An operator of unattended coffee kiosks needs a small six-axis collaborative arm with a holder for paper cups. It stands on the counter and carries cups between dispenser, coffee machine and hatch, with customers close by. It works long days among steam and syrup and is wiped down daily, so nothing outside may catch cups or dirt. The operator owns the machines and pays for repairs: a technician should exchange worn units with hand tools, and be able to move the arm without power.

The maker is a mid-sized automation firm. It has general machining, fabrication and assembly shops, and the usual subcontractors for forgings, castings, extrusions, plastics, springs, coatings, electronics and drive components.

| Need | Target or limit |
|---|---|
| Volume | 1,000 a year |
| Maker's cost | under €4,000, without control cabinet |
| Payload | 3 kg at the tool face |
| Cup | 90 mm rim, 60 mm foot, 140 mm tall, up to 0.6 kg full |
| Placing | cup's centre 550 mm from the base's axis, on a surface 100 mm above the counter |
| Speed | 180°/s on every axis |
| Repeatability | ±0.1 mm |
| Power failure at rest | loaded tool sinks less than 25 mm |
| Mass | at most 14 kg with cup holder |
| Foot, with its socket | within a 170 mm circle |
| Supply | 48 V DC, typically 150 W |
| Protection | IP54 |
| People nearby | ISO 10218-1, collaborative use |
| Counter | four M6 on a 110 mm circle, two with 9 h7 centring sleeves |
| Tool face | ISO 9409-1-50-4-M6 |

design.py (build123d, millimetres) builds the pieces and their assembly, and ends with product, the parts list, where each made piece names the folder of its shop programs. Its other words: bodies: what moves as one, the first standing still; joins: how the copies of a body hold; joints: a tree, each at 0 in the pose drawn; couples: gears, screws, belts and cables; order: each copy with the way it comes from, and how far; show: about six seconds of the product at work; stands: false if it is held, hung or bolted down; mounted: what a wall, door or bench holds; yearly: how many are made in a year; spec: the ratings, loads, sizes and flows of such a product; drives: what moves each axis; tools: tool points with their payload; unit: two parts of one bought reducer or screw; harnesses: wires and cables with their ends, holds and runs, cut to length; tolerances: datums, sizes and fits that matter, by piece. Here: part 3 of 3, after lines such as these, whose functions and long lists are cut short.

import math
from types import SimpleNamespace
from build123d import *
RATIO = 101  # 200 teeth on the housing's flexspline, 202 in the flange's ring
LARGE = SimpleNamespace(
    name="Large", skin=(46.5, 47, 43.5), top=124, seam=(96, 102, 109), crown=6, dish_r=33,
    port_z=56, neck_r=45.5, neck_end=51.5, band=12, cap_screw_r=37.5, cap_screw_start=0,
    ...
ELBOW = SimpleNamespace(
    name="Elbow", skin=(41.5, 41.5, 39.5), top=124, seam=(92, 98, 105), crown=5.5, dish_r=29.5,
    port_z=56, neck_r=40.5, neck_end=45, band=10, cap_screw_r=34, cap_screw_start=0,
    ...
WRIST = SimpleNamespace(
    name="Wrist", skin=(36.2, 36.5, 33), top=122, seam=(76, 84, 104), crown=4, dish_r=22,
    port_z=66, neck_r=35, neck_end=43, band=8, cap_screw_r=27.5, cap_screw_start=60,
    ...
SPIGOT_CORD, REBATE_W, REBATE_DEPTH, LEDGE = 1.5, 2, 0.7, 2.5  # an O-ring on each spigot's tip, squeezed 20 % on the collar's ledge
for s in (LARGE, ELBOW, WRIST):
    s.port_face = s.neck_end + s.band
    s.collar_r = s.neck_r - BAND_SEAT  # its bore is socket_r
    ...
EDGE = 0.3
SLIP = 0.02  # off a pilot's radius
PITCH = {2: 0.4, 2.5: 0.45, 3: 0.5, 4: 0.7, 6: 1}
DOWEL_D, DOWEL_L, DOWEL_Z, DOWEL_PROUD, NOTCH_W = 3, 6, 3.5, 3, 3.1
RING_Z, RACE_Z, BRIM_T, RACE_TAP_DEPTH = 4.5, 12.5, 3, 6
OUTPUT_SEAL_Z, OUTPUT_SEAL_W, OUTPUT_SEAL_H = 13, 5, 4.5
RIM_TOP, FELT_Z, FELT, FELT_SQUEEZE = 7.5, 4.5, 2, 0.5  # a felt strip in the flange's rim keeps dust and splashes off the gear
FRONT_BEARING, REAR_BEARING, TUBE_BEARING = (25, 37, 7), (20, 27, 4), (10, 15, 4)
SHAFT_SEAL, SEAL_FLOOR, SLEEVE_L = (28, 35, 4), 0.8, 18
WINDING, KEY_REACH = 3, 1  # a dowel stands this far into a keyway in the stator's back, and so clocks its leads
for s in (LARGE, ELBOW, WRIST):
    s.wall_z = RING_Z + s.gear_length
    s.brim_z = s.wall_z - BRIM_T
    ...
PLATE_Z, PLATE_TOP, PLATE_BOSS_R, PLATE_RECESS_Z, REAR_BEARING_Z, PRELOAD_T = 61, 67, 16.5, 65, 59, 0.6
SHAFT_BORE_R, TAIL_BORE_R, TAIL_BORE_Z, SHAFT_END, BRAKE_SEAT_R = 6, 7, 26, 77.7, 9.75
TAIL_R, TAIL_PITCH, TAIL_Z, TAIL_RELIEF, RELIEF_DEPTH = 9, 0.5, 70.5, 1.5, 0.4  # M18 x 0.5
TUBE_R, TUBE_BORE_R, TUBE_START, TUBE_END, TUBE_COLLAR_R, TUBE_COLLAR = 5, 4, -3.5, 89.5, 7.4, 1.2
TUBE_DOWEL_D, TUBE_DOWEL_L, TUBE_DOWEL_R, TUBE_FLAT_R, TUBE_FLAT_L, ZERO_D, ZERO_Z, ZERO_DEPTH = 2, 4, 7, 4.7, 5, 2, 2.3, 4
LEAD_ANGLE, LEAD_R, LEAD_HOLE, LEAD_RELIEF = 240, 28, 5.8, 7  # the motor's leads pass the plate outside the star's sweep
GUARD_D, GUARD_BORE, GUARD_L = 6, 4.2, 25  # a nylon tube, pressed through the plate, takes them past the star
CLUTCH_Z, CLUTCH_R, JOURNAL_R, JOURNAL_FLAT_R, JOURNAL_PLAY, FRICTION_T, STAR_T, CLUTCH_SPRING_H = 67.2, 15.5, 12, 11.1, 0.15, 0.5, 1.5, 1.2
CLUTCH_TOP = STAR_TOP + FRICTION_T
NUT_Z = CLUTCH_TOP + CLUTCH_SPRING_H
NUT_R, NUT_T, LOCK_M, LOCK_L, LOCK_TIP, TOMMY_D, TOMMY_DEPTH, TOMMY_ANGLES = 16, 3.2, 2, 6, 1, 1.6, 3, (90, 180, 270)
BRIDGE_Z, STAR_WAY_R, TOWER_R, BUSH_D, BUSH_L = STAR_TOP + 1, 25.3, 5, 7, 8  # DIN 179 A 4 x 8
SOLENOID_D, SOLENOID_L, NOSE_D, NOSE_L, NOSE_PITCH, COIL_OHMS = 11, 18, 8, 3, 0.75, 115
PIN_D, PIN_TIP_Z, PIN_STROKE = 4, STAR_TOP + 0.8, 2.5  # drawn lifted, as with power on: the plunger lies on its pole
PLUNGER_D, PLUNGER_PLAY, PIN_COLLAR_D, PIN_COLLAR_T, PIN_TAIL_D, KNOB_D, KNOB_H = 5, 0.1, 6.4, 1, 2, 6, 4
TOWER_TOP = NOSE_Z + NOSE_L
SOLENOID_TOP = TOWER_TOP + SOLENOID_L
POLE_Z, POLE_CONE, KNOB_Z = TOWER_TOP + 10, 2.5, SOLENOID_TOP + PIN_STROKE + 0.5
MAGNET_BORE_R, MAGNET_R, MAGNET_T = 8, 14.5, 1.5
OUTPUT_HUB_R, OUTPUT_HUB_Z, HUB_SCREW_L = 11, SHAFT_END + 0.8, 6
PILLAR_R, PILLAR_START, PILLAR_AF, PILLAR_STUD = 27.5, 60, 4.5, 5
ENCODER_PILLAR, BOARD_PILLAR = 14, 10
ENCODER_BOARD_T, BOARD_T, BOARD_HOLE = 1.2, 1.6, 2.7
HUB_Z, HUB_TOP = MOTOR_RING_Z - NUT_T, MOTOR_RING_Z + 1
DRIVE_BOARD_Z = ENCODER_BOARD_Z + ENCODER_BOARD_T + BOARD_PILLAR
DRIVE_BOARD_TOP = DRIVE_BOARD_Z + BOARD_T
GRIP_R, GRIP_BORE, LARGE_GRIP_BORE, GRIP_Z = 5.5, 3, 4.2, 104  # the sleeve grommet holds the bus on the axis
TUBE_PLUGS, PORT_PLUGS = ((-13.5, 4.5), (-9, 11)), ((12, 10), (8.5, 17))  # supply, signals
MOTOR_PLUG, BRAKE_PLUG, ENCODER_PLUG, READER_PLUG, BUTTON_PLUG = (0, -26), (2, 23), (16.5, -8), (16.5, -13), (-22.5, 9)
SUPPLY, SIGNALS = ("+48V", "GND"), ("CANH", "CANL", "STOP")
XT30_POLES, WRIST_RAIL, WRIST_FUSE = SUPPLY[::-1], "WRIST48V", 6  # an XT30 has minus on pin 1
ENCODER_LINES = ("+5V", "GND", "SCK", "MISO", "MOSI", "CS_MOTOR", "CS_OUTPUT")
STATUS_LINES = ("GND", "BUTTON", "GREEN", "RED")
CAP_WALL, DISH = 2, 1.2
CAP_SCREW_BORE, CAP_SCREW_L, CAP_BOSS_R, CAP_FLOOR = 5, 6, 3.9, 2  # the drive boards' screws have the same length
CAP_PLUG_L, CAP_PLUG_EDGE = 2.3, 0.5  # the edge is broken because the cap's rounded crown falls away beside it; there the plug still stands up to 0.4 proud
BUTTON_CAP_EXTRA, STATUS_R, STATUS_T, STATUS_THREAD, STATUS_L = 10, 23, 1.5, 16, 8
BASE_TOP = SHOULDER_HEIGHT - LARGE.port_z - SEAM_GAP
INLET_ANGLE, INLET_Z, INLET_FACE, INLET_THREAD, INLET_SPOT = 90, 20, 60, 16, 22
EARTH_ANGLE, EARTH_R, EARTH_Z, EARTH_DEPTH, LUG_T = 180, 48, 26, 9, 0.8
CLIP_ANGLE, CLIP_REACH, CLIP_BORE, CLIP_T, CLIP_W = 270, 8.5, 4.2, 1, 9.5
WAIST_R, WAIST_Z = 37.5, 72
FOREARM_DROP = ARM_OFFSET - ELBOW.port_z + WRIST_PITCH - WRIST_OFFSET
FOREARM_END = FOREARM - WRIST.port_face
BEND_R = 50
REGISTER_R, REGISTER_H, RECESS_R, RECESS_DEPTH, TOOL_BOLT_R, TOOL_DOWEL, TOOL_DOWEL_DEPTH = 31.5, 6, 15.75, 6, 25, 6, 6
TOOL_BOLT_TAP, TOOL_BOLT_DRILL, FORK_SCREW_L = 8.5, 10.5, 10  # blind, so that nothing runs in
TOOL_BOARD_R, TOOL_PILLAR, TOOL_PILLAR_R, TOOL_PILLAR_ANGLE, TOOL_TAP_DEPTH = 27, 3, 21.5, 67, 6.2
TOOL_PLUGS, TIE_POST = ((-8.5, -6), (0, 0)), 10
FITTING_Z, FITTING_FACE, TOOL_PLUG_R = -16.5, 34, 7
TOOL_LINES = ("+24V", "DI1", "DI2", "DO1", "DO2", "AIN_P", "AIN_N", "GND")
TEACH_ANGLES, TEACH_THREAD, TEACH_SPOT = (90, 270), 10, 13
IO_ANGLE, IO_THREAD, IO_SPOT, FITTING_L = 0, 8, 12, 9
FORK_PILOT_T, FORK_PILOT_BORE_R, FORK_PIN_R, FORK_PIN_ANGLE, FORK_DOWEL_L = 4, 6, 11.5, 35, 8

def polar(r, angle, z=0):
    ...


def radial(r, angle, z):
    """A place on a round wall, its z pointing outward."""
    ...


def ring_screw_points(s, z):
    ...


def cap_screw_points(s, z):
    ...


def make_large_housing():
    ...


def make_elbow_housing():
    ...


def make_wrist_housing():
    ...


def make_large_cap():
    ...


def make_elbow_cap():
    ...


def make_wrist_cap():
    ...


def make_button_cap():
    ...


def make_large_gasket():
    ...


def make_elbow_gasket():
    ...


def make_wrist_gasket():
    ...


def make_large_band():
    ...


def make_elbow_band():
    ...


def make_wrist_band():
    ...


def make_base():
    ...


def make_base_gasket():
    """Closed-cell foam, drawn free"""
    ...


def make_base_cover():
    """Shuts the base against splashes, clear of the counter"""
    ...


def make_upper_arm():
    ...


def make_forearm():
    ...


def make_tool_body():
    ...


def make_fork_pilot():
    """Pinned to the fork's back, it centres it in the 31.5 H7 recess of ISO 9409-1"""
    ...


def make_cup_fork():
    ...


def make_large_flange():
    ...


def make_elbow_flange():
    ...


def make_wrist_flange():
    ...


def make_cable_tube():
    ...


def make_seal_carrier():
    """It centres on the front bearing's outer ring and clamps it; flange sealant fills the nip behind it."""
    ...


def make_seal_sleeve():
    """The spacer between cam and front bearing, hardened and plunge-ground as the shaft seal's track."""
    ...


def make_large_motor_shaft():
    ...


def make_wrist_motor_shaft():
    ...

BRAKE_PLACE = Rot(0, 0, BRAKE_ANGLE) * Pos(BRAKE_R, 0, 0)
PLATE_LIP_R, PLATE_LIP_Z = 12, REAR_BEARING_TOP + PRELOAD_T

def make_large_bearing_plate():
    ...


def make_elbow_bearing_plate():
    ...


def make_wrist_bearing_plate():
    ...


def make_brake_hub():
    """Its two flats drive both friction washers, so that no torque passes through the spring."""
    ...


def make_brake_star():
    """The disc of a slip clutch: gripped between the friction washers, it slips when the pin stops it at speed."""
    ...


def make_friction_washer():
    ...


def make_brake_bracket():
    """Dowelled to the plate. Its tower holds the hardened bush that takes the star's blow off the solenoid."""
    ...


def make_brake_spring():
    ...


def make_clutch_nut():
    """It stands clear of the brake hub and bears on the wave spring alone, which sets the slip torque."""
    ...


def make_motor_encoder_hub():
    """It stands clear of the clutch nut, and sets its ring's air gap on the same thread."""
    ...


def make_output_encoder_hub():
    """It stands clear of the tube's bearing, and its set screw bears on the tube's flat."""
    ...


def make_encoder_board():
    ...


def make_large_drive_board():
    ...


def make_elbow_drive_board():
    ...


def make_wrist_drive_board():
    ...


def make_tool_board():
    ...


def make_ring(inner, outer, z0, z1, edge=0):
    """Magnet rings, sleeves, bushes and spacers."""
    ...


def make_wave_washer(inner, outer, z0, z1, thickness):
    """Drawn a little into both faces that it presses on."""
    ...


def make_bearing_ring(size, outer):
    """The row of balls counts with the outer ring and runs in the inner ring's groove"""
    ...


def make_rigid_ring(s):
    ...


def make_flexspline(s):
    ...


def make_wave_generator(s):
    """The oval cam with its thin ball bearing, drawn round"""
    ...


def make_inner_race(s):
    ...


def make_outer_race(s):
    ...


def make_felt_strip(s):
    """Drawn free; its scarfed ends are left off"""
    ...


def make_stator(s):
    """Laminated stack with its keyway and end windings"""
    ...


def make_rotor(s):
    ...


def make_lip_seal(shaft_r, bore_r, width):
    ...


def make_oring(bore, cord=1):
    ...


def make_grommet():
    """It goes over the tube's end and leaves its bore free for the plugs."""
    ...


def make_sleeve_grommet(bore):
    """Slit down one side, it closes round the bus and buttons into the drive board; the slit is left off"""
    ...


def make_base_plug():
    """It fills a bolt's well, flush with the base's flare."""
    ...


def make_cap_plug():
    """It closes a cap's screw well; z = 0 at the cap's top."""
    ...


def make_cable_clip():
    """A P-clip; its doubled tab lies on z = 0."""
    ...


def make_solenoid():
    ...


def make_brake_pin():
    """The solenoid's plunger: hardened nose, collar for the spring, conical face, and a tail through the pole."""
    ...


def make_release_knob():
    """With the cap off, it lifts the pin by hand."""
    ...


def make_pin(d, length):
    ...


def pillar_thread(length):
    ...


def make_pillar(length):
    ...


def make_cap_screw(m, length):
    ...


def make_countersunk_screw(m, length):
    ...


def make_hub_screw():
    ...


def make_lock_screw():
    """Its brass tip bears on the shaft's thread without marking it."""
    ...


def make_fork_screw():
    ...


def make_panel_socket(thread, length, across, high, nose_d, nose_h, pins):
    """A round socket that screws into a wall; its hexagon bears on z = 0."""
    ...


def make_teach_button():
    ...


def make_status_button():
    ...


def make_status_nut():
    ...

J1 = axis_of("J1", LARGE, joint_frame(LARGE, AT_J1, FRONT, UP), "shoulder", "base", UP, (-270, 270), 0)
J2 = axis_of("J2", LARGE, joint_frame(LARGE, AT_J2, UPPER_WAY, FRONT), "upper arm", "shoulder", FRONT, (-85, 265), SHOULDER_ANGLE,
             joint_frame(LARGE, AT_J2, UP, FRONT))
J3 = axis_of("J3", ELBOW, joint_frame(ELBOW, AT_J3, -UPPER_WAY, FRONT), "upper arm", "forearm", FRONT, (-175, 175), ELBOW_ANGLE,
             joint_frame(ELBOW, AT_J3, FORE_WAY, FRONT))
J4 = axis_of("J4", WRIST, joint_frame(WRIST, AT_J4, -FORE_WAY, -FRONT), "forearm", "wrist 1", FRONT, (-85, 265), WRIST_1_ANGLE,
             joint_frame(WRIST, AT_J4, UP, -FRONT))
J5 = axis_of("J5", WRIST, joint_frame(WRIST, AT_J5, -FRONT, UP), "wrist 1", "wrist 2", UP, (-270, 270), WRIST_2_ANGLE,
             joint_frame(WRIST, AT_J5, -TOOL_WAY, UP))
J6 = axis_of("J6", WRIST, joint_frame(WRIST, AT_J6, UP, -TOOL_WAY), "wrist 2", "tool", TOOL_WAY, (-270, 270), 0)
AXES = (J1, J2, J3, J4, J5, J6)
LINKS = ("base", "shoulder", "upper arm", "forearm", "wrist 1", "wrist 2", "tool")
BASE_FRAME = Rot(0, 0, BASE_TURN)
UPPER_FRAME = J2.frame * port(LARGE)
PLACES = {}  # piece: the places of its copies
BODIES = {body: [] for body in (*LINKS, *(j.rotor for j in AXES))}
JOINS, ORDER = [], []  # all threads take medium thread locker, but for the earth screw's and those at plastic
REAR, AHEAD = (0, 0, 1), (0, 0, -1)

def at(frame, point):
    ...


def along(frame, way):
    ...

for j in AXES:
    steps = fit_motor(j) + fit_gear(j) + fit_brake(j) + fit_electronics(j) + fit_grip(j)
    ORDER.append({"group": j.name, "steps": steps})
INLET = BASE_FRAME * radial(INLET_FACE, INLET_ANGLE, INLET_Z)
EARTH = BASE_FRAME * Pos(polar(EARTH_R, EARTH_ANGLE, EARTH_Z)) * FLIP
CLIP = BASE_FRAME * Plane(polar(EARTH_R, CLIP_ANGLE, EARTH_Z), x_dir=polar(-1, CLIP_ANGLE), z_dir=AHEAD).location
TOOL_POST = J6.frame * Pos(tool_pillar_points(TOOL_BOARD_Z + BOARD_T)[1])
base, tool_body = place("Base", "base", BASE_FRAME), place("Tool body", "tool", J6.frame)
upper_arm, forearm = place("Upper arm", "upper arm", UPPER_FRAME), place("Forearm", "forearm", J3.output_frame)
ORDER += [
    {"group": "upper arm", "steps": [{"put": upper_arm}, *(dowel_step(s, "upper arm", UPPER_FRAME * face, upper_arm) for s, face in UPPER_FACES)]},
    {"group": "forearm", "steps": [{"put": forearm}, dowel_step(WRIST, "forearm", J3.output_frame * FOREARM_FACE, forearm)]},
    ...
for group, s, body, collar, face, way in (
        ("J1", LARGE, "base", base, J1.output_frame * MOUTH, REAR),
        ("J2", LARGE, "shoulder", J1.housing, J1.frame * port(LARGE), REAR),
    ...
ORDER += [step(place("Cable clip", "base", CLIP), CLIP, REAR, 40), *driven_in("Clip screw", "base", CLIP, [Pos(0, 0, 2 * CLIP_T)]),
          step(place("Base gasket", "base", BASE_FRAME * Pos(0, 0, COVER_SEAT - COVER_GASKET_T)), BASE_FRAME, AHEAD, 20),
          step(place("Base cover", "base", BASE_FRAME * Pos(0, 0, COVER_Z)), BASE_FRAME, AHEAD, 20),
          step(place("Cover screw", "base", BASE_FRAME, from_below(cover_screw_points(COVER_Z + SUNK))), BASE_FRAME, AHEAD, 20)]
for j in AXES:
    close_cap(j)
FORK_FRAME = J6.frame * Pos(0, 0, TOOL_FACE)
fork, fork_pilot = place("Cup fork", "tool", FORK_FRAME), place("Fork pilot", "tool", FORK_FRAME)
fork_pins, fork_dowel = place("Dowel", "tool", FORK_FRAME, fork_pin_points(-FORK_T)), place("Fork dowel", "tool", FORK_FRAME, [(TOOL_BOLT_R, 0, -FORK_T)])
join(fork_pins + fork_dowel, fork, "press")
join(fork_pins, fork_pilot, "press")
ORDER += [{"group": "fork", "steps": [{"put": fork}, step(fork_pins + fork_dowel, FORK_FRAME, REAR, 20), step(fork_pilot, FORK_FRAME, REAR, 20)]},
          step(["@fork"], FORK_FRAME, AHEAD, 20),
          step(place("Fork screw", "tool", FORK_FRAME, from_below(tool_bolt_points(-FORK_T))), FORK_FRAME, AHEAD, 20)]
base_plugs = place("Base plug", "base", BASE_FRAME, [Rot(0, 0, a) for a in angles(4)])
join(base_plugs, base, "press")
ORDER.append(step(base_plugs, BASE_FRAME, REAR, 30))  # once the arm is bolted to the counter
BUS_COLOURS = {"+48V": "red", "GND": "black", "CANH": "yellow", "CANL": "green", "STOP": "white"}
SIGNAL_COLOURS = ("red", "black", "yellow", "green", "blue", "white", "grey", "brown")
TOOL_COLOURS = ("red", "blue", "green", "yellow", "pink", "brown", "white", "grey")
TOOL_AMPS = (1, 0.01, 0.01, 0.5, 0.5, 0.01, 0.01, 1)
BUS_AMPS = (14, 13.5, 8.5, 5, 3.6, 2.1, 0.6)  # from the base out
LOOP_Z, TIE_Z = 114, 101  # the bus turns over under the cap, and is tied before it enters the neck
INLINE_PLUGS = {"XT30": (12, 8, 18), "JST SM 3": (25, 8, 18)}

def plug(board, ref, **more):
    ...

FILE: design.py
def leads(unit, frame, point, out, row, pitch):
    return {"on": unit, "by": "lead", "at": at(frame, point), "out": along(frame, out), "row": along(frame, row), "pitch": pitch}


def way_through(frame, *points):
    return [at(frame, p) for p in points]


def pin_to_pin(nets, sizes, amps):
    return [[net, f"a.{pin}", f"b.{pin}", size, load] for pin, (net, size, load) in enumerate(zip(nets, sizes, amps), 1)]


def like_wires(nets, awg, colours, amps):
    return pin_to_pin(nets, [f"AWG{awg} PTFE {colour}" for colour in colours], [amps] * len(nets))


def harness(name, after, a, b, via, conductors, twisted=False):
    run = {"via": ["a", *via, "b"], **({"cover": "twisted"} if twisted else {})}
    return {"name": name, "after": after, "ends": {"a": a, "b": b}, "runs": [run], "wires": conductors}


def joint_harnesses(j):
    s, f, after = j.size, j.frame, j.cap_pillars[-1]
    out = polar(0.6, LEAD_ANGLE, 0.8) if s is WRIST else REAR
    winding = leads(j.stator[0], f, polar(s.lead_r, LEAD_ANGLE, s.stack_top + WINDING), out, polar(1, LEAD_ANGLE + 90), 1.5)
    to_plug = way_through(f, *(polar(LEAD_R, LEAD_ANGLE, z) for z in (PLATE_TOP, DRIVE_BOARD_TOP + 6)), (-7, MOTOR_PLUG[1] + 1, 109 if s is WRIST else 114))
    coil = leads(j.solenoid[0], f * BRAKE_PLACE, (0, -SOLENOID_D / 2, SOLENOID_TOP - 2), (0, -1, 0), (1, 0, 0), 1.2)
    return [
        harness(f"{j.name} motor", f"@{j.name} plate", winding, plug(j.board, "J3", after=after, fitted_in_place=True), [75 if s is WRIST else 72, *to_plug],
                like_wires("UVW", 22 if s is WRIST else 20, ("red", "white", "black"), s.amps), twisted=True),
        harness(f"{j.name} brake", after, coil, plug(j.board, "J4"), [26, at(f, (-2, BRAKE_PLUG[1], LOOP_Z - 2))],
                like_wires(("STOP", "BRAKE"), 26, ("red", "blue"), 0.1)),
        harness(f"{j.name} encoders", j.encoder_board[0], plug(j.encoder_board, "J1"), plug(j.board, "J5", after=after), [20, at(f, (26, -10, DRIVE_BOARD_Z - 3))],
                like_wires(ENCODER_LINES, 30, SIGNAL_COLOURS, 0.1))]


def tube_way(j):
    """Down the tube and out of the flange."""
    return way_through(j.frame, (0, 0, TUBE_END), (0, 0, TUBE_END / 2), (0, 0, TUBE_START - 2))


def port_way(j):
    """From the neck past the boards' flats to the tie."""
    s = j.size
    if s is WRIST:
        return way_through(j.frame, (38, 2, 70), (30, 8, 78), (23, 17, 90))
    return way_through(j.frame, (s.room_r + 6, 2, 66), (s.room_r - 2, 4, 85))


def bus_end(hold, *tails):
    """A hold, and the plugs beyond it, each with its way."""
    return SimpleNamespace(hold=hold, tails=tails)


def bus_plug(board, ref, **more):
    return plug(board, ref, keyed="like bus plugs of a board carry the same nets", **more)


def angled_xt30(j, ref, **more):
    """Its wires are soldered on at a right angle and booted, to clear the cap."""
    return plug(j.board, ref, exit=along(j.frame, (1, 0, 0)), **more)


def tube_end(j, **when):
    hold = {"by": j.grip[0], "at": at(j.frame, (0, 0, GRIP_Z)), "along": along(j.frame, REAR), **when}
    supply, signals = ((bus_plug(j.board, ref, **when), [length, at(j.frame, (x / 2, y / 2, z))])
                       for ref, (x, y), length, z in zip(("J1", "J7"), TUBE_PLUGS, (25, 28), (LOOP_Z, LOOP_Z - 3)))
    return bus_end(hold, (angled_xt30(j, "J1", **when), [19]) if j.size is LARGE else supply, signals)


def port_end(j, after, **more):
    """Tied round the cap's pillar that stands nearest the port."""
    tie = cap_screw_points(j.size, TIE_Z)[0] + (polar(4.2, -40) if j.size is WRIST else polar(4.8, 120))
    hold = {"tie": j.cap_pillars[0], "at": at(j.frame, tie), "along": along(j.frame, REAR), "after": after}
    supply, signals = ((bus_plug(j.board, ref, after=after), [length, at(j.frame, ((tie.X + x) / 2, (tie.Y + y) / 2, z))])
                       for ref, (x, y), length, z in zip(("J2", "J8"), PORT_PLUGS, (26, 26 if j.size is WRIST else 45), (LOOP_Z, LOOP_Z - 5)))
    return bus_end(hold, supply if j.size is WRIST else (angled_xt30(j, "J2", after=after, **more), [26 if j.size is LARGE else 23]), signals)


def tool_end():
    hold = {"tie": "Tie post-1", "at": at(TOOL_POST, (4, 0, TIE_POST - 3)), "along": along(J6.frame, (0, 1, 0))}
    return bus_end(hold, (plug(TOOL_BOARD, "J1"), [32, *way_through(J6.frame, (-17, -10, -11), (-12, -10, -3.5))]),
                   (plug(TOOL_BOARD, "J5"), [45, *way_through(J6.frame, (-15, -12, -14), (-4, -12, -11), (0, -4, -10))]))


def supply_wires(number):
    awg, poles = (16, XT30_POLES) if BUS_AMPS[number - 1] > WRIST_FUSE else (20, SUPPLY)
    nets = [f"{WRIST_RAIL}>{net}" if (number, net) == (4, "+48V") else net for net in poles]
    return pin_to_pin(nets, [f"AWG{awg} PTFE flex {BUS_COLOURS[net]}" for net in poles], [BUS_AMPS[number - 1]] * 2)


def signal_wires(nets=SIGNALS):
    return pin_to_pin(nets, [f"AWG26 PTFE flex {BUS_COLOURS[net]}" for net in nets], [0.15] * len(nets))


def bus(number, after, a, via, b, signals=SIGNALS):
    """The two twisted cords from one board to the next; they share their way and their holds."""
    cords = []
    for name, wires, (plug_a, way_a), (plug_b, way_b) in zip(("Bus", "CAN"), (supply_wires(number), signal_wires(signals)), a.tails, b.tails):
        runs = (["hold a", *via, "hold b"], ["hold a", *way_a, "a"], ["hold b", *way_b, "b"])
        cords.append({"name": f"{name} {number}", "after": after, "ends": {"a": plug_a, "b": plug_b}, "holds": {"hold a": a.hold, "hold b": b.hold},
                      "runs": [{"via": run, "cover": "twisted"} for run in runs], "wires": wires})
    return cords


def inline_plug(kind, way, mate, **more):
    """The two pairs in the base at which J1 parts from the socket."""
    return {"by": kind, "at": at(BASE_FRAME, INLINE_PLUGS[kind]), "out": along(BASE_FRAME, (0, way, 0)), "row": along(BASE_FRAME, (1, 0, 0)), "mates": mate, **more}


def fitting_leads(unit, angle, pitch):
    return leads(unit, J6.frame * radial(FITTING_FACE, angle, FITTING_Z), (0, 0, -FITTING_L), AHEAD, (0, 1, 0), pitch)


def service_loop(angle):
    """Slack over the tool board, so that a plug can be drawn and lifted out."""
    return [31, *way_through(J6.frame * Rot(0, 0, angle), (21.5, 3, -13.5), (20, 8, -9.5), (17, 4, -15))]


TOOL_BOARD = ["Tool board-1"]
in_base = way_through(BASE_FRAME, (0, 0, BASE_TOP - 15), (0, 0, 55), (-8, -8, 34), (-20, -28, 24))
in_clip = {"by": "Cable clip-1", "at": at(CLIP, (CLIP_REACH, 0, CLIP_T + CLIP_BORE / 2)), "along": along(CLIP, (0, 1, 0))}
base_end = bus_end(in_clip, (inline_plug("XT30", -1, "Inlet.b", after="@J1", fitted_in_place=True), [56, at(BASE_FRAME, (18, -28, 21))]),
                   (inline_plug("JST SM 3", -1, "CAN inlet.b", after="@J1", fitted_in_place=True), [56, at(BASE_FRAME, (24, -30, 21))]))
in_tool = way_through(J6.frame, (-3, 6, -13), (-11, 10, -15))
in_forearm = way_through(J3.output_frame, (15, 0, 15 - FOREARM_DROP), (BEND_R, 0, -FOREARM_DROP), (FOREARM_END - 15, 0, -FOREARM_DROP))
under_cap = way_through(J6.frame, (3, -14, 112), (-12, -16, 116), (-20, -5, 121), (-23, 8, 114))
earth_lug = {"on": "Earth screw-1", "by": "ring M4", "at": at(EARTH, (0, 0, 0)), "out": along(BASE_FRAME, polar(-1, EARTH_ANGLE)), "row": along(EARTH, REAR)}
STATUS_BACK = WRIST.top + BUTTON_CAP_EXTRA - DISH - STATUS_L
HARNESSES = [
    *(h for j in AXES for h in joint_harnesses(j)),
    harness("Earth", "Base socket-1", leads("Base socket-1", INLET, (-3.5, 0, -FITTING_L), AHEAD, (0, 1, 0), 2), earth_lug, [80],
            pin_to_pin(["PE"], ["0.75 mm2 green-yellow"], [0])),
    harness("Inlet", "Base socket-1", leads("Base socket-1", INLET, (3, 0, -FITTING_L), AHEAD, (0, 1, 0), 3), inline_plug("XT30", 1, "Bus 1.b"), [38],
            supply_wires(1), twisted=True),
    harness("CAN inlet", "Base socket-1", leads("Base socket-1", INLET, (0, 0, -FITTING_L), AHEAD, (0, 1, 0), 2), inline_plug("JST SM 3", 1, "CAN 1.b"), [46],
            signal_wires(), twisted=True),
    *bus(1, J1.cap_pillars[-1], tube_end(J1), [235, *tube_way(J1), *in_base], base_end),
    *bus(2, J2.cap_pillars[-1], tube_end(J2), [175, *tube_way(J2), *port_way(J1)], port_end(J1, "@J2", fitted_in_place=True)),
    *bus(3, "@upper arm", port_end(J2, "@upper arm"), [245, *port_way(J2)[::-1], at(UPPER_FRAME, (0, 0, WAIST_Z)), *port_way(J3)], port_end(J3, "@J3")),
    *bus(4, J3.cap_pillars[-1], tube_end(J3), [370, *tube_way(J3), *in_forearm, *port_way(J4)], port_end(J4, "@J4")),
    *bus(5, J4.cap_pillars[-1], tube_end(J4), [175, *tube_way(J4), *port_way(J5)], port_end(J5, "@J5")),
    *bus(6, J5.cap_pillars[-1], tube_end(J5), [173, *tube_way(J5), *port_way(J6)], port_end(J6, "@J6")),
    *bus(7, "Teach button-2", tube_end(J6, after="@tool end"), [155, *tube_way(J6), *in_tool], tool_end(), SIGNALS[:2]),
    harness("Status button", "Wrist gasket-3", leads("Status button-1", J6.frame, (0, -4, STATUS_BACK), AHEAD, (1, 0, 0), 1),
            plug(J6.board, "J6"), [90, *under_cap], like_wires(STATUS_LINES, 28, ("black", "white", "green", "red"), 0.02)),
    harness("Tool socket", "Teach button-2", fitting_leads("Tool socket-1", IO_ANGLE, 0.9), plug(TOOL_BOARD, "J2", fitted_in_place=True), service_loop(IO_ANGLE),
            pin_to_pin(TOOL_LINES, [f"AWG26 PTFE {colour}" for colour in TOOL_COLOURS], TOOL_AMPS)),
    *(harness(f"{net.title()} button", "Teach button-2", fitting_leads(f"Teach button-{k}", angle, 1),
              plug(TOOL_BOARD, f"J{k + 2}", keyed="each socket faces its own button"), service_loop(angle), like_wires((net, "GND"), 28, ("white", "black"), 0.01))
      for k, (net, angle) in enumerate(zip(("FREE", "POINT"), TEACH_ANGLES), 1))]


# ================================================================ list of pieces
def made(name, material, finish, **more):
    return {name: {"folder": name.lower().replace(" ", "_"), "material": material, "finish": finish, **more}}


def bought(name, what, material, finish, grams, *threads):
    return {name: {"bought": what, "material": material, "finish": finish, "grams": grams, **({"threads": list(threads)} if threads else {})}}


def thread(male, d, pitch, start, length):
    return {"male": male, "d": d, "pitch": pitch, "from": at(Pos(), start), "to": at(Pos(0, 0, length), start)}


def pillar(name, length):
    return bought(name, f"hexagon pillar M2.5 x {length:g}, male-female", "brass", "brass", round(0.14 * length + 0.1, 1),
                  thread(True, 2.5, PITCH[2.5], (0, 0, 0), -PILLAR_STUD), thread(False, 2.5, PITCH[2.5], (0, 0, length), -pillar_thread(length)))


RED, SILVER = "#a81c2c paint", "#c9cacc paint"
CAST, BAR, SHEET = "aluminium A356", "aluminium 6061-T6", "aluminium 5052-H32"
SHAFT_STEEL, SLEEVE_STEEL = "steel C45", "bearing steel 100Cr6"
LARGE_CAP_PILLAR, WRIST_CAP_PILLAR = LARGE.cap_seat - PLATE_TOP, round(WRIST.cap_seat - DRIVE_BOARD_TOP)
PIECES = {}
# The gear units are stock. Motors and clutch springs are ordered from their makers to these sizes. Their grams are estimates.
# grams: flexspline, rigid ring, wave generator, inner race, outer race, stator, rotor
for s, grams in ((LARGE, (74, 102, 86, 232, 276, 255, 100)), (ELBOW, (60, 74, 56, 142, 214, 205, 58)), (WRIST, (51, 54, 33, 78, 151, 95, 22))):
    gear = f"strain wave reducer unit, size {s.gear}, ratio 100, hat type {2 * s.gear_r} across, {s.rated} N m, with sealed crossed roller bearing for {s.tilt_nm} N m of tilt"
    motor = f"frameless servo motor {2 * s.stator_r} x {s.stack}, 48 V, {s.motor_nm} N m, {s.amps} A, 3100 rpm"
    PIECES |= {
        **made(f"{s.name} housing", CAST, RED),
        **made(f"{s.name} cap", "PC-ABS V0", SILVER),
        **made(f"{s.name} gasket", "silicone", "#c9cacc plastic"),
        **made(f"{s.name} band", "silicone", "#d6d7d9 plastic"),
        **made(f"{s.name} flange", BAR, "aluminium"),
        **made(f"{s.name} bearing plate", BAR, "aluminium"),
        **made(f"{s.name} drive board", "FR4", "green plastic"),
        **bought(f"{s.name} flexspline", gear, "steel", "steel", grams[0]),
        **bought(f"{s.name} rigid ring", gear, "steel", "blackened steel", grams[1]),
        **bought(f"{s.name} wave generator", gear, "steel", "steel", grams[2]),
        **bought(f"{s.name} inner race", gear, "steel", "steel", grams[3], *(thread(False, 3, PITCH[3], p, RACE_TAP_DEPTH) for p in ring_screw_points(s, RACE_Z))),
        **bought(f"{s.name} outer race", gear, "steel", "steel", grams[4]),
        **bought(f"{s.name} stator", motor, "steel", "copper", grams[5]),
        **bought(f"{s.name} rotor", motor, "steel", "blackened steel", grams[6]),
        **bought(f"{s.name} output seal", f"lip seal {2 * s.track_r:g} x {2 * s.seal_r:g} x {OUTPUT_SEAL_W}, NBR, supplied in the size {s.gear} unit", "rubber NBR", "black rubber", 6),
        **bought(f"{s.name} felt strip", f"felt sealing strip {FELT} x {FELT}, oiled, cut from the roll", "felt", "dark grey plastic", 0.4),
        **bought(f"{s.name} clutch spring", f"wave spring washer {2 * JOURNAL_R} x {2 * CLUTCH_R:g} x {s.clutch_t}, three waves, 2.1 free, {s.clutch_n} N at {CLUTCH_SPRING_H} high",
                 "spring steel", "blackened steel", round(2.4 * s.clutch_t, 1)),
        f"{s.name} O-ring": {"bought": f"ORING {s.ring_oring}x1"},
        f"{s.name} brim O-ring": {"bought": f"ORING {s.brim_oring}x1"},
        f"{s.name} spigot O-ring": {"bought": f"ORING {2 * s.rebate_r:g}x{SPIGOT_CORD}"}}
SOLENOID = f"tubular pull solenoid 11 x 18, hardened conical plunger with tail and knob, {COIL_OHMS} ohm, pulls in at 48 V and holds at 11 V"

MAGNET_RING = "axial magnetic nonius ring 16 x 29 for iC-MU, 32 and 31 pole pairs, master track 26.08 across"
PIECES |= {
    **made("Base", CAST, SILVER),
    **made("Base cover", SHEET, "aluminium"),
    **made("Base gasket", "foam", "black rubber"),
    **made("Upper arm", CAST, SILVER),
    **made("Forearm", CAST, SILVER),
    **made("Button cap", "PC-ABS V0", SILVER),
    **made("Tool body", BAR, "aluminium"),
    **made("Cup fork", "stainless steel 304", "stainless steel"),
    **made("Fork pilot", BAR, "aluminium"),
    **made("Cable tube", "stainless steel 304", "stainless steel"),
    **made("Large motor shaft", SHAFT_STEEL, "blackened steel"),
    **made("Wrist motor shaft", SHAFT_STEEL, "blackened steel"),
    **made("Seal carrier", BAR, "aluminium"),
    **made("Seal sleeve", SLEEVE_STEEL, "steel"),
    **made("Brake hub", "aluminium 7075-T6", "aluminium"),
    **made("Brake star", "spring steel", "blackened steel"),
    **made("Friction washer", "phosphor bronze", "bronze"),
    **made("Brake bracket", BAR, "aluminium"),
    **made("Brake spring", "stainless steel 304", "stainless steel"),
    **made("Clutch nut", BAR, "aluminium", threads=[thread(False, 2 * TAIL_R, TAIL_PITCH, (0, 0, NUT_Z), NUT_T)]),
    **made("Motor encoder hub", BAR, "aluminium", threads=[thread(False, 2 * TAIL_R, TAIL_PITCH, (0, 0, HUB_Z), NUT_T)]),
    **made("Output encoder hub", BAR, "aluminium"),
    **made("Encoder board", "FR4", "green plastic"),
    **made("Tool board", "FR4", "green plastic"),
    **bought("Front bearing inner ring", "sealed ball bearing 6805-2RS C3, 25 x 37 x 7", "steel", "steel", 9),
    **bought("Front bearing outer ring", "sealed ball bearing 6805-2RS C3, 25 x 37 x 7", "steel", "steel", 13),
    **bought("Rear bearing inner ring", "sealed ball bearing 6704-2RS C3, 20 x 27 x 4", "steel", "steel", 2.6),
    **bought("Rear bearing outer ring", "sealed ball bearing 6704-2RS C3, 20 x 27 x 4", "steel", "steel", 3.2),
    **bought("Tube bearing inner ring", "sealed ball bearing 6700-2RS, 10 x 15 x 4", "steel", "steel", 0.8),
    **bought("Tube bearing outer ring", "sealed ball bearing 6700-2RS, 10 x 15 x 4", "steel", "steel", 1.1),
    **bought("Shaft seal", "lip seal 28 x 35 x 4, NBR", "rubber NBR", "black rubber", 2),
    **bought("Lock screw", f"set screw M{LOCK_M} x {LOCK_L} with a brass tip", "steel", "blackened steel", 0.1, thread(True, LOCK_M, PITCH[LOCK_M], (0, 0, 0), -LOCK_L)),
    **bought("Preload washer", "wave washer 23.6 x 26.8 x 0.25, 20 N", "spring steel", "blackened steel", 0.3),
    **bought("Cable clip", "cable clip, P-shaped, for 4.5 mm and an M4 screw", "PA6", "black plastic", 0.4),
    **bought("Base plug", "silicone plug, moulded to the base's bolt wells", "silicone", "#c9cacc plastic", 5.1),
    **bought("Cap plug", f"round silicone plug 5.4 x {CAP_PLUG_L}", "silicone", "#c9cacc plastic", 0.06),
    **bought("Brake solenoid", SOLENOID, "steel", "zinc steel", 10, thread(True, NOSE_D, NOSE_PITCH, (0, 0, TOWER_TOP), -NOSE_L)),
    **bought("Brake pin", SOLENOID, "steel", "steel", 4.4, thread(True, PIN_TAIL_D, PITCH[2], (0, 0, KNOB_Z), KNOB_H - 1)),
    **bought("Release knob", SOLENOID, "brass", "brass", 0.5, thread(False, PIN_TAIL_D, PITCH[2], (0, 0, KNOB_Z), KNOB_H - 1)),
    **bought("Pin bush", "hardened drill bush DIN 179 A 4 x 8", "steel", "steel", 1.6),
    **bought("Lead guard", "nylon spacer tube 4.2 x 6 x 25", "PA6", "white plastic", 0.3),
    **bought("Motor encoder ring", MAGNET_RING, "ferrite", "dark grey plastic", 3.5),
    **bought("Output encoder ring", MAGNET_RING, "ferrite", "dark grey plastic", 3.5),
    **bought("Grommet", "end grommet for a 10 mm tube, NBR", "rubber NBR", "black rubber", 0.2),
    **bought("Sleeve grommet", "slit strain-relief sleeve grommet for a 9 mm hole and 3.5 mm of cable, NBR", "rubber NBR", "black rubber", 0.7),
    **bought("Large sleeve grommet", "slit strain-relief sleeve grommet for a 9 mm hole and 4.5 mm of cable, NBR", "rubber NBR", "black rubber", 0.7),
    **pillar("Encoder pillar", ENCODER_PILLAR),
    **pillar("Board pillar", BOARD_PILLAR),
    **pillar("Large cap pillar", LARGE_CAP_PILLAR),
    **pillar("Wrist cap pillar", WRIST_CAP_PILLAR),
    **pillar("Button cap pillar", WRIST_CAP_PILLAR + BUTTON_CAP_EXTRA),
    **bought("Tool board spacer", "spacer 2.7 x 5 x 3", "brass", "brass", 0.3),
    **bought("Tie post", "spacer 2.7 x 5 x 10", "brass", "brass", 1.2),
    **bought("Base socket", "sealed M17 panel socket, 6 pins with leads, 60 V 14 A", "brass", "chrome", 28, thread(True, INLET_THREAD, 1.5, (0, 0, 0), -FITTING_L)),
    **bought("Tool socket", "sealed M8 panel socket, 8 pins with leads, 30 V 1.5 A", "brass", "blackened steel", 6, thread(True, IO_THREAD, 1, (0, 0, 0), -FITTING_L)),
    **bought("Teach button", "sealed push button M10 with leads, 24 V 0.1 A", "stainless steel", "chrome", 5, thread(True, TEACH_THREAD, 0.75, (0, 0, 0), -FITTING_L)),
    **bought("Status button", "sealed flat push button 46 with leads and a red and green LED ring, 20 mA", "PC", "#4a4446 plastic", 8, thread(True, STATUS_THREAD, 1, (0, 0, 0), -STATUS_L)),
    **bought("Status button nut", "panel nut M16 x 1", "brass", "chrome", 2.5, thread(False, STATUS_THREAD, 1, (0, 0, 0), -3)),
    "Dowel": {"bought": "ISO2338 3x6", "finish": "stainless steel"},
    "Fork dowel": {"bought": f"ISO2338 {TOOL_DOWEL}x{FORK_DOWEL_L}", "finish": "stainless steel"},
    "Tube dowel": {"bought": f"ISO2338 {TUBE_DOWEL_D}x{TUBE_DOWEL_L}", "finish": "stainless steel"},
    "Gear screw": {"bought": f"ISO4762 M3x{WRIST.gear_screw_l}"},
    "Long gear screw": {"bought": f"ISO4762 M3x{LARGE.gear_screw_l}"},
    "Carrier screw": {"bought": "ISO10642 M2x6"},
    "Ring screw": {"bought": "ISO4762 M3x18"},
    "Hub screw": {"bought": f"ISO4026 M2.5x{HUB_SCREW_L}"},
    "Tie post screw": {"bought": "ISO4762 M2.5x20"},
    "Plate screw": {"bought": "ISO4762 M3x12"},
    "Cam screw": {"bought": "ISO4762 M2.5x8"},
    "Bracket screw": {"bought": "ISO4762 M2.5x12"},
    "Board screw": {"bought": f"ISO4762 M2.5x{CAP_SCREW_L}", "finish": "blackened steel"},
    "Cap screw": {"bought": f"ISO4762 M2.5x{CAP_SCREW_L}", "finish": "blackened steel"},
    "Tool board screw": {"bought": "ISO4762 M2.5x10"},
    "Earth screw": {"bought": "ISO4762 M4x8"},
    "Clip screw": {"bought": "ISO4762 M4x8"},
    "Cover screw": {"bought": "ISO10642 M3x10", "finish": "stainless steel"},
    "Coupling screw M4": {"bought": "ISO10642 M4x10"},
    "Coupling screw M3": {"bought": "ISO10642 M3x8"},
    "Fork screw": {"bought": f"ISO7380 M6x{FORK_SCREW_L}", "finish": "stainless steel"}}
for name in ("Preload washer", "Large clutch spring", "Elbow clutch spring", "Wrist clutch spring"):
    PIECES[name]["flexible"] = True
for name in ("Large motor shaft", "Wrist motor shaft"):
    PIECES[name]["threads"] = [thread(True, 2 * TAIL_R, TAIL_PITCH, (0, 0, SHAFT_END), TAIL_Z - SHAFT_END)]


def copies(piece, shape):
    return [spot * shape for spot in PLACES[piece]]


if __name__ == "__main__":
    assembly = Compound(children=[
        *copies("Base", make_base()),  # Base
        *copies("Base cover", make_base_cover()),  # Base cover
        *copies("Base gasket", make_base_gasket()),  # Base gasket
        *copies("Upper arm", make_upper_arm()),  # Upper arm
        *copies("Forearm", make_forearm()),  # Forearm
        *copies("Tool body", make_tool_body()),  # Tool body
        *copies("Cup fork", make_cup_fork()),  # Cup fork
        *copies("Fork pilot", make_fork_pilot()),  # Fork pilot
        *copies("Button cap", make_button_cap()),  # Button cap
        *copies("Large housing", make_large_housing()),  # Large housing
        *copies("Large cap", make_large_cap()),  # Large cap
        *copies("Large gasket", make_large_gasket()),  # Large gasket
        *copies("Large band", make_large_band()),  # Large band
        *copies("Large flange", make_large_flange()),  # Large flange
        *copies("Large bearing plate", make_large_bearing_plate()),  # Large bearing plate
        *copies("Large flexspline", make_flexspline(LARGE)),  # Large flexspline
        *copies("Large rigid ring", make_rigid_ring(LARGE)),  # Large rigid ring
        *copies("Large wave generator", make_wave_generator(LARGE)),  # Large wave generator
        *copies("Large inner race", make_inner_race(LARGE)),  # Large inner race
        *copies("Large outer race", make_outer_race(LARGE)),  # Large outer race
        *copies("Large stator", make_stator(LARGE)),  # Large stator
        *copies("Large rotor", make_rotor(LARGE)),  # Large rotor
        *copies("Large output seal", make_lip_seal(LARGE.track_r, LARGE.seal_r, OUTPUT_SEAL_W)),  # Large output seal
        *copies("Large felt strip", make_felt_strip(LARGE)),  # Large felt strip
        *copies("Large O-ring", make_oring(LARGE.ring_oring)),  # Large O-ring
        *copies("Large brim O-ring", make_oring(LARGE.brim_oring)),  # Large brim O-ring
        *copies("Large spigot O-ring", make_oring(2 * LARGE.rebate_r, SPIGOT_CORD)),  # Large spigot O-ring
        *copies("Elbow housing", make_elbow_housing()),  # Elbow housing
        *copies("Elbow cap", make_elbow_cap()),  # Elbow cap
        *copies("Elbow gasket", make_elbow_gasket()),  # Elbow gasket
        *copies("Elbow band", make_elbow_band()),  # Elbow band
        *copies("Elbow flange", make_elbow_flange()),  # Elbow flange
        *copies("Elbow bearing plate", make_elbow_bearing_plate()),  # Elbow bearing plate
        *copies("Elbow flexspline", make_flexspline(ELBOW)),  # Elbow flexspline
        *copies("Elbow rigid ring", make_rigid_ring(ELBOW)),  # Elbow rigid ring
        *copies("Elbow wave generator", make_wave_generator(ELBOW)),  # Elbow wave generator
        *copies("Elbow inner race", make_inner_race(ELBOW)),  # Elbow inner race
        *copies("Elbow outer race", make_outer_race(ELBOW)),  # Elbow outer race
        *copies("Elbow stator", make_stator(ELBOW)),  # Elbow stator
        *copies("Elbow rotor", make_rotor(ELBOW)),  # Elbow rotor
        *copies("Elbow output seal", make_lip_seal(ELBOW.track_r, ELBOW.seal_r, OUTPUT_SEAL_W)),  # Elbow output seal
        *copies("Elbow felt strip", make_felt_strip(ELBOW)),  # Elbow felt strip
        *copies("Elbow O-ring", make_oring(ELBOW.ring_oring)),  # Elbow O-ring
        *copies("Elbow brim O-ring", make_oring(ELBOW.brim_oring)),  # Elbow brim O-ring
        *copies("Elbow spigot O-ring", make_oring(2 * ELBOW.rebate_r, SPIGOT_CORD)),  # Elbow spigot O-ring
        *copies("Wrist housing", make_wrist_housing()),  # Wrist housing
        *copies("Wrist cap", make_wrist_cap()),  # Wrist cap
        *copies("Wrist gasket", make_wrist_gasket()),  # Wrist gasket
        *copies("Wrist band", make_wrist_band()),  # Wrist band
        *copies("Wrist flange", make_wrist_flange()),  # Wrist flange
        *copies("Wrist bearing plate", make_wrist_bearing_plate()),  # Wrist bearing plate
        *copies("Wrist flexspline", make_flexspline(WRIST)),  # Wrist flexspline
        *copies("Wrist rigid ring", make_rigid_ring(WRIST)),  # Wrist rigid ring
        *copies("Wrist wave generator", make_wave_generator(WRIST)),  # Wrist wave generator
        *copies("Wrist inner race", make_inner_race(WRIST)),  # Wrist inner race
        *copies("Wrist outer race", make_outer_race(WRIST)),  # Wrist outer race
        *copies("Wrist stator", make_stator(WRIST)),  # Wrist stator
        *copies("Wrist rotor", make_rotor(WRIST)),  # Wrist rotor
        *copies("Wrist output seal", make_lip_seal(WRIST.track_r, WRIST.seal_r, OUTPUT_SEAL_W)),  # Wrist output seal
        *copies("Wrist felt strip", make_felt_strip(WRIST)),  # Wrist felt strip
        *copies("Wrist O-ring", make_oring(WRIST.ring_oring)),  # Wrist O-ring
        *copies("Wrist brim O-ring", make_oring(WRIST.brim_oring)),  # Wrist brim O-ring
        *copies("Wrist spigot O-ring", make_oring(2 * WRIST.rebate_r, SPIGOT_CORD)),  # Wrist spigot O-ring
        *copies("Cable tube", make_cable_tube()),  # Cable tube
        *copies("Large motor shaft", make_large_motor_shaft()),  # Large motor shaft
        *copies("Wrist motor shaft", make_wrist_motor_shaft()),  # Wrist motor shaft
        *copies("Seal carrier", make_seal_carrier()),  # Seal carrier
        *copies("Seal sleeve", make_seal_sleeve()),  # Seal sleeve
        *copies("Clutch nut", make_clutch_nut()),  # Clutch nut
        *copies("Brake hub", make_brake_hub()),  # Brake hub
        *copies("Brake star", make_brake_star()),  # Brake star
        *copies("Friction washer", make_friction_washer()),  # Friction washer
        *copies("Brake bracket", make_brake_bracket()),  # Brake bracket
        *copies("Brake spring", make_brake_spring()),  # Brake spring
        *copies("Motor encoder hub", make_motor_encoder_hub()),  # Motor encoder hub
        *copies("Output encoder hub", make_output_encoder_hub()),  # Output encoder hub
        *copies("Encoder board", make_encoder_board()),  # Encoder board
        *copies("Large drive board", make_large_drive_board()),  # Large drive board
        *copies("Elbow drive board", make_elbow_drive_board()),  # Elbow drive board
        *copies("Wrist drive board", make_wrist_drive_board()),  # Wrist drive board
        *copies("Tool board", make_tool_board()),  # Tool board
        *copies("Grommet", make_grommet()),  # Grommet
        *copies("Sleeve grommet", make_sleeve_grommet(GRIP_BORE)),  # Sleeve grommet
        *copies("Large sleeve grommet", make_sleeve_grommet(LARGE_GRIP_BORE)),  # Large sleeve grommet
        *copies("Lead guard", make_ring(GUARD_BORE / 2, GUARD_D / 2, 0, GUARD_L, EDGE)),  # Lead guard
        *copies("Teach button", make_teach_button()),  # Teach button
        *copies("Status button", make_status_button()),  # Status button
        *copies("Fork screw", make_fork_screw()),  # Fork screw
        *copies("Front bearing inner ring", make_bearing_ring(FRONT_BEARING, outer=False)),  # Front bearing inner ring
        *copies("Front bearing outer ring", make_bearing_ring(FRONT_BEARING, outer=True)),  # Front bearing outer ring
        *copies("Rear bearing inner ring", make_bearing_ring(REAR_BEARING, outer=False)),  # Rear bearing inner ring
        *copies("Rear bearing outer ring", make_bearing_ring(REAR_BEARING, outer=True)),  # Rear bearing outer ring
        *copies("Tube bearing inner ring", make_bearing_ring(TUBE_BEARING, outer=False)),  # Tube bearing inner ring
        *copies("Tube bearing outer ring", make_bearing_ring(TUBE_BEARING, outer=True)),  # Tube bearing outer ring
        *copies("Shaft seal", make_lip_seal(SHAFT_SEAL[0] / 2, SHAFT_SEAL[1] / 2, SHAFT_SEAL[2])),  # Shaft seal
        *copies("Preload washer", make_wave_washer(11.8, 13.4, PLATE_LIP_Z - PRELOAD_T, PLATE_LIP_Z, 0.25)),  # Preload washer
        *copies("Large clutch spring", make_wave_washer(JOURNAL_R, CLUTCH_R, CLUTCH_TOP, NUT_Z, LARGE.clutch_t)),  # Large clutch spring
        *copies("Elbow clutch spring", make_wave_washer(JOURNAL_R, CLUTCH_R, CLUTCH_TOP, NUT_Z, ELBOW.clutch_t)),  # Elbow clutch spring
        *copies("Wrist clutch spring", make_wave_washer(JOURNAL_R, CLUTCH_R, CLUTCH_TOP, NUT_Z, WRIST.clutch_t)),  # Wrist clutch spring
        *copies("Brake solenoid", make_solenoid()),  # Brake solenoid
        *copies("Brake pin", make_brake_pin()),  # Brake pin
        *copies("Release knob", make_release_knob()),  # Release knob
        *copies("Pin bush", make_ring(PIN_D / 2, BUSH_D / 2 + SLIP / 2, 0, BUSH_L, EDGE)),  # Pin bush
        *copies("Motor encoder ring", make_ring(MAGNET_BORE_R, MAGNET_R, 0, MAGNET_T)),  # Motor encoder ring
        *copies("Output encoder ring", make_ring(MAGNET_BORE_R, MAGNET_R, 0, MAGNET_T)),  # Output encoder ring
        *copies("Encoder pillar", make_pillar(ENCODER_PILLAR)),  # Encoder pillar
        *copies("Board pillar", make_pillar(BOARD_PILLAR)),  # Board pillar
        *copies("Large cap pillar", make_pillar(LARGE_CAP_PILLAR)),  # Large cap pillar
        *copies("Wrist cap pillar", make_pillar(WRIST_CAP_PILLAR)),  # Wrist cap pillar
        *copies("Button cap pillar", make_pillar(WRIST_CAP_PILLAR + BUTTON_CAP_EXTRA)),  # Button cap pillar
        *copies("Tool board spacer", make_ring(BOARD_HOLE / 2, 2.5, 0, TOOL_PILLAR)),  # Tool board spacer
        *copies("Tie post", make_ring(BOARD_HOLE / 2, 2.5, 0, TIE_POST)),  # Tie post
        *copies("Base socket", make_panel_socket(INLET_THREAD, FITTING_L, 18, 8, 17, 16, 6)),  # Base socket
        *copies("Tool socket", make_panel_socket(IO_THREAD, FITTING_L, 10, 2.5, 8, 5, 8)),  # Tool socket
        *copies("Status button nut", make_status_nut()),  # Status button nut
        *copies("Dowel", make_pin(DOWEL_D + 0.01, DOWEL_L)),  # Dowel
        *copies("Fork dowel", make_pin(TOOL_DOWEL + 0.01, FORK_DOWEL_L)),  # Fork dowel
        *copies("Tube dowel", make_pin(TUBE_DOWEL_D + 0.01, TUBE_DOWEL_L)),  # Tube dowel
        *copies("Gear screw", make_cap_screw(3, WRIST.gear_screw_l)),  # Gear screw
        *copies("Long gear screw", make_cap_screw(3, LARGE.gear_screw_l)),  # Long gear screw
        *copies("Carrier screw", make_countersunk_screw(2, 6)),  # Carrier screw
        *copies("Lock screw", make_lock_screw()),  # Lock screw
        *copies("Ring screw", make_cap_screw(3, 18)),  # Ring screw
        *copies("Hub screw", make_hub_screw()),  # Hub screw
        *copies("Tie post screw", make_cap_screw(2.5, 20)),  # Tie post screw
        *copies("Plate screw", make_cap_screw(3, 12)),  # Plate screw
        *copies("Cam screw", make_cap_screw(2.5, 8)),  # Cam screw
        *copies("Bracket screw", make_cap_screw(2.5, 12)),  # Bracket screw
        *copies("Board screw", make_cap_screw(2.5, CAP_SCREW_L)),  # Board screw
        *copies("Cap screw", make_cap_screw(2.5, CAP_SCREW_L)),  # Cap screw
        *copies("Tool board screw", make_cap_screw(2.5, 10)),  # Tool board screw
        *copies("Earth screw", make_cap_screw(4, 8)),  # Earth screw
        *copies("Cable clip", make_cable_clip()),  # Cable clip
        *copies("Clip screw", make_cap_screw(4, 8)),  # Clip screw
        *copies("Base plug", make_base_plug()),  # Base plug
        *copies("Cap plug", make_cap_plug()),  # Cap plug
        *copies("Cover screw", make_countersunk_screw(3, 10)),  # Cover screw
        *copies("Coupling screw M4", make_countersunk_screw(4, 10)),  # Coupling screw M4
        *copies("Coupling screw M3", make_countersunk_screw(3, 8)),  # Coupling screw M3
    ])

product = {
    "name": "Six-axis collaborative arm with cup fork",
    "yearly": 1000,
    "pieces": PIECES,
    "bodies": BODIES,
    "joins": JOINS,
    # The ranges are each axis's own. Folded past about 150 degrees at the elbow, the wrist can meet the
    # upper arm or the shoulder; the controller has to keep the links apart.
    "joints": [
        *({"name": j.name, "type": "hinge", "on": LINKS[k], "moves": LINKS[k + 1], "at": at(j.frame, (0, 0, j.size.port_z)),
           "axis": list(j.way), "range": j.range} for k, j in enumerate(AXES)),
        *({"name": j.rotor, "type": "hinge", "on": j.holder, "moves": j.rotor, "at": at(j.frame, (0, 0, j.size.stack_z)), "axis": list(j.way)} for j in AXES)],
    # J1 and J2 turn with their housings, so their rotors run the other way.
    # In J3 to J6 the cam drives the rigid ring through the flexspline's teeth
    "couples": [{"follows": j.rotor, "drive": j.name, "ratio": -RATIO if j in (J1, J2) else RATIO,
                 "between": j.cam + (j.flexspline if j in (J1, J2) else j.ring), "unit": True} for j in AXES],
    "drives": [{"joint": j.name, "by": j.stator + j.magnets, "rated": j.size.rated, "peak": j.size.peak, "speed": 180, "brake": True} for j in AXES],
    "tools": [{"on": "Tool body-1", "at": at(FORK_FRAME, (0, 0, 0)), "payload_kg": 3}],
    "tolerances": {"together": [["Cup fork", "Fork pilot"]]},  # clamped in one jig, their two pin holes are reamed through both; they stay a pair
    "harnesses": HARNESSES,
    "order": ORDER,
    "show": [
        {"move": {"J2": 18, "J3": 4, "J4": -22}, "seconds": 0.5},
        {"move": {"J1": 35, "J2": 30, "J3": 5, "J4": -35, "J5": 160}, "seconds": 1.4},
        {"move": {"J2": 5, "J3": 25, "J4": -30}, "seconds": 0.5},
        {"move": {"J1": -30, "J2": 0, "J3": 5, "J4": -5, "J5": 60}, "seconds": 0.9},
        {"move": {"J1": -10, "J2": 30, "J3": 55, "J4": -60, "J5": 45, "J6": 135}, "seconds": 1.2},
        {"move": {"J2": 42, "J4": -90, "J6": -135}, "seconds": 1.6, "steady": True},
        {"move": {"J1": 0, "J2": 0, "J3": 0, "J4": 0, "J5": 0, "J6": 0}, "seconds": 1.2}],
    "stands": False,
    "mounted": ["Base-1"],  # by four M6 through its pads
    "spec": {"grams": 12150, "volts": 48, "watts": 150, "ip": 54,
             "mates": [["Base-1", "PCD 110"], ["Tool body-1", "PCD 50"]],
             "loads": [{"on": "Tool body-1", "newtons": 30, "way": [0, 0, -1]}, {"on": "Cup fork-1", "newtons": 6, "way": [0, 0, -1]}]},
}
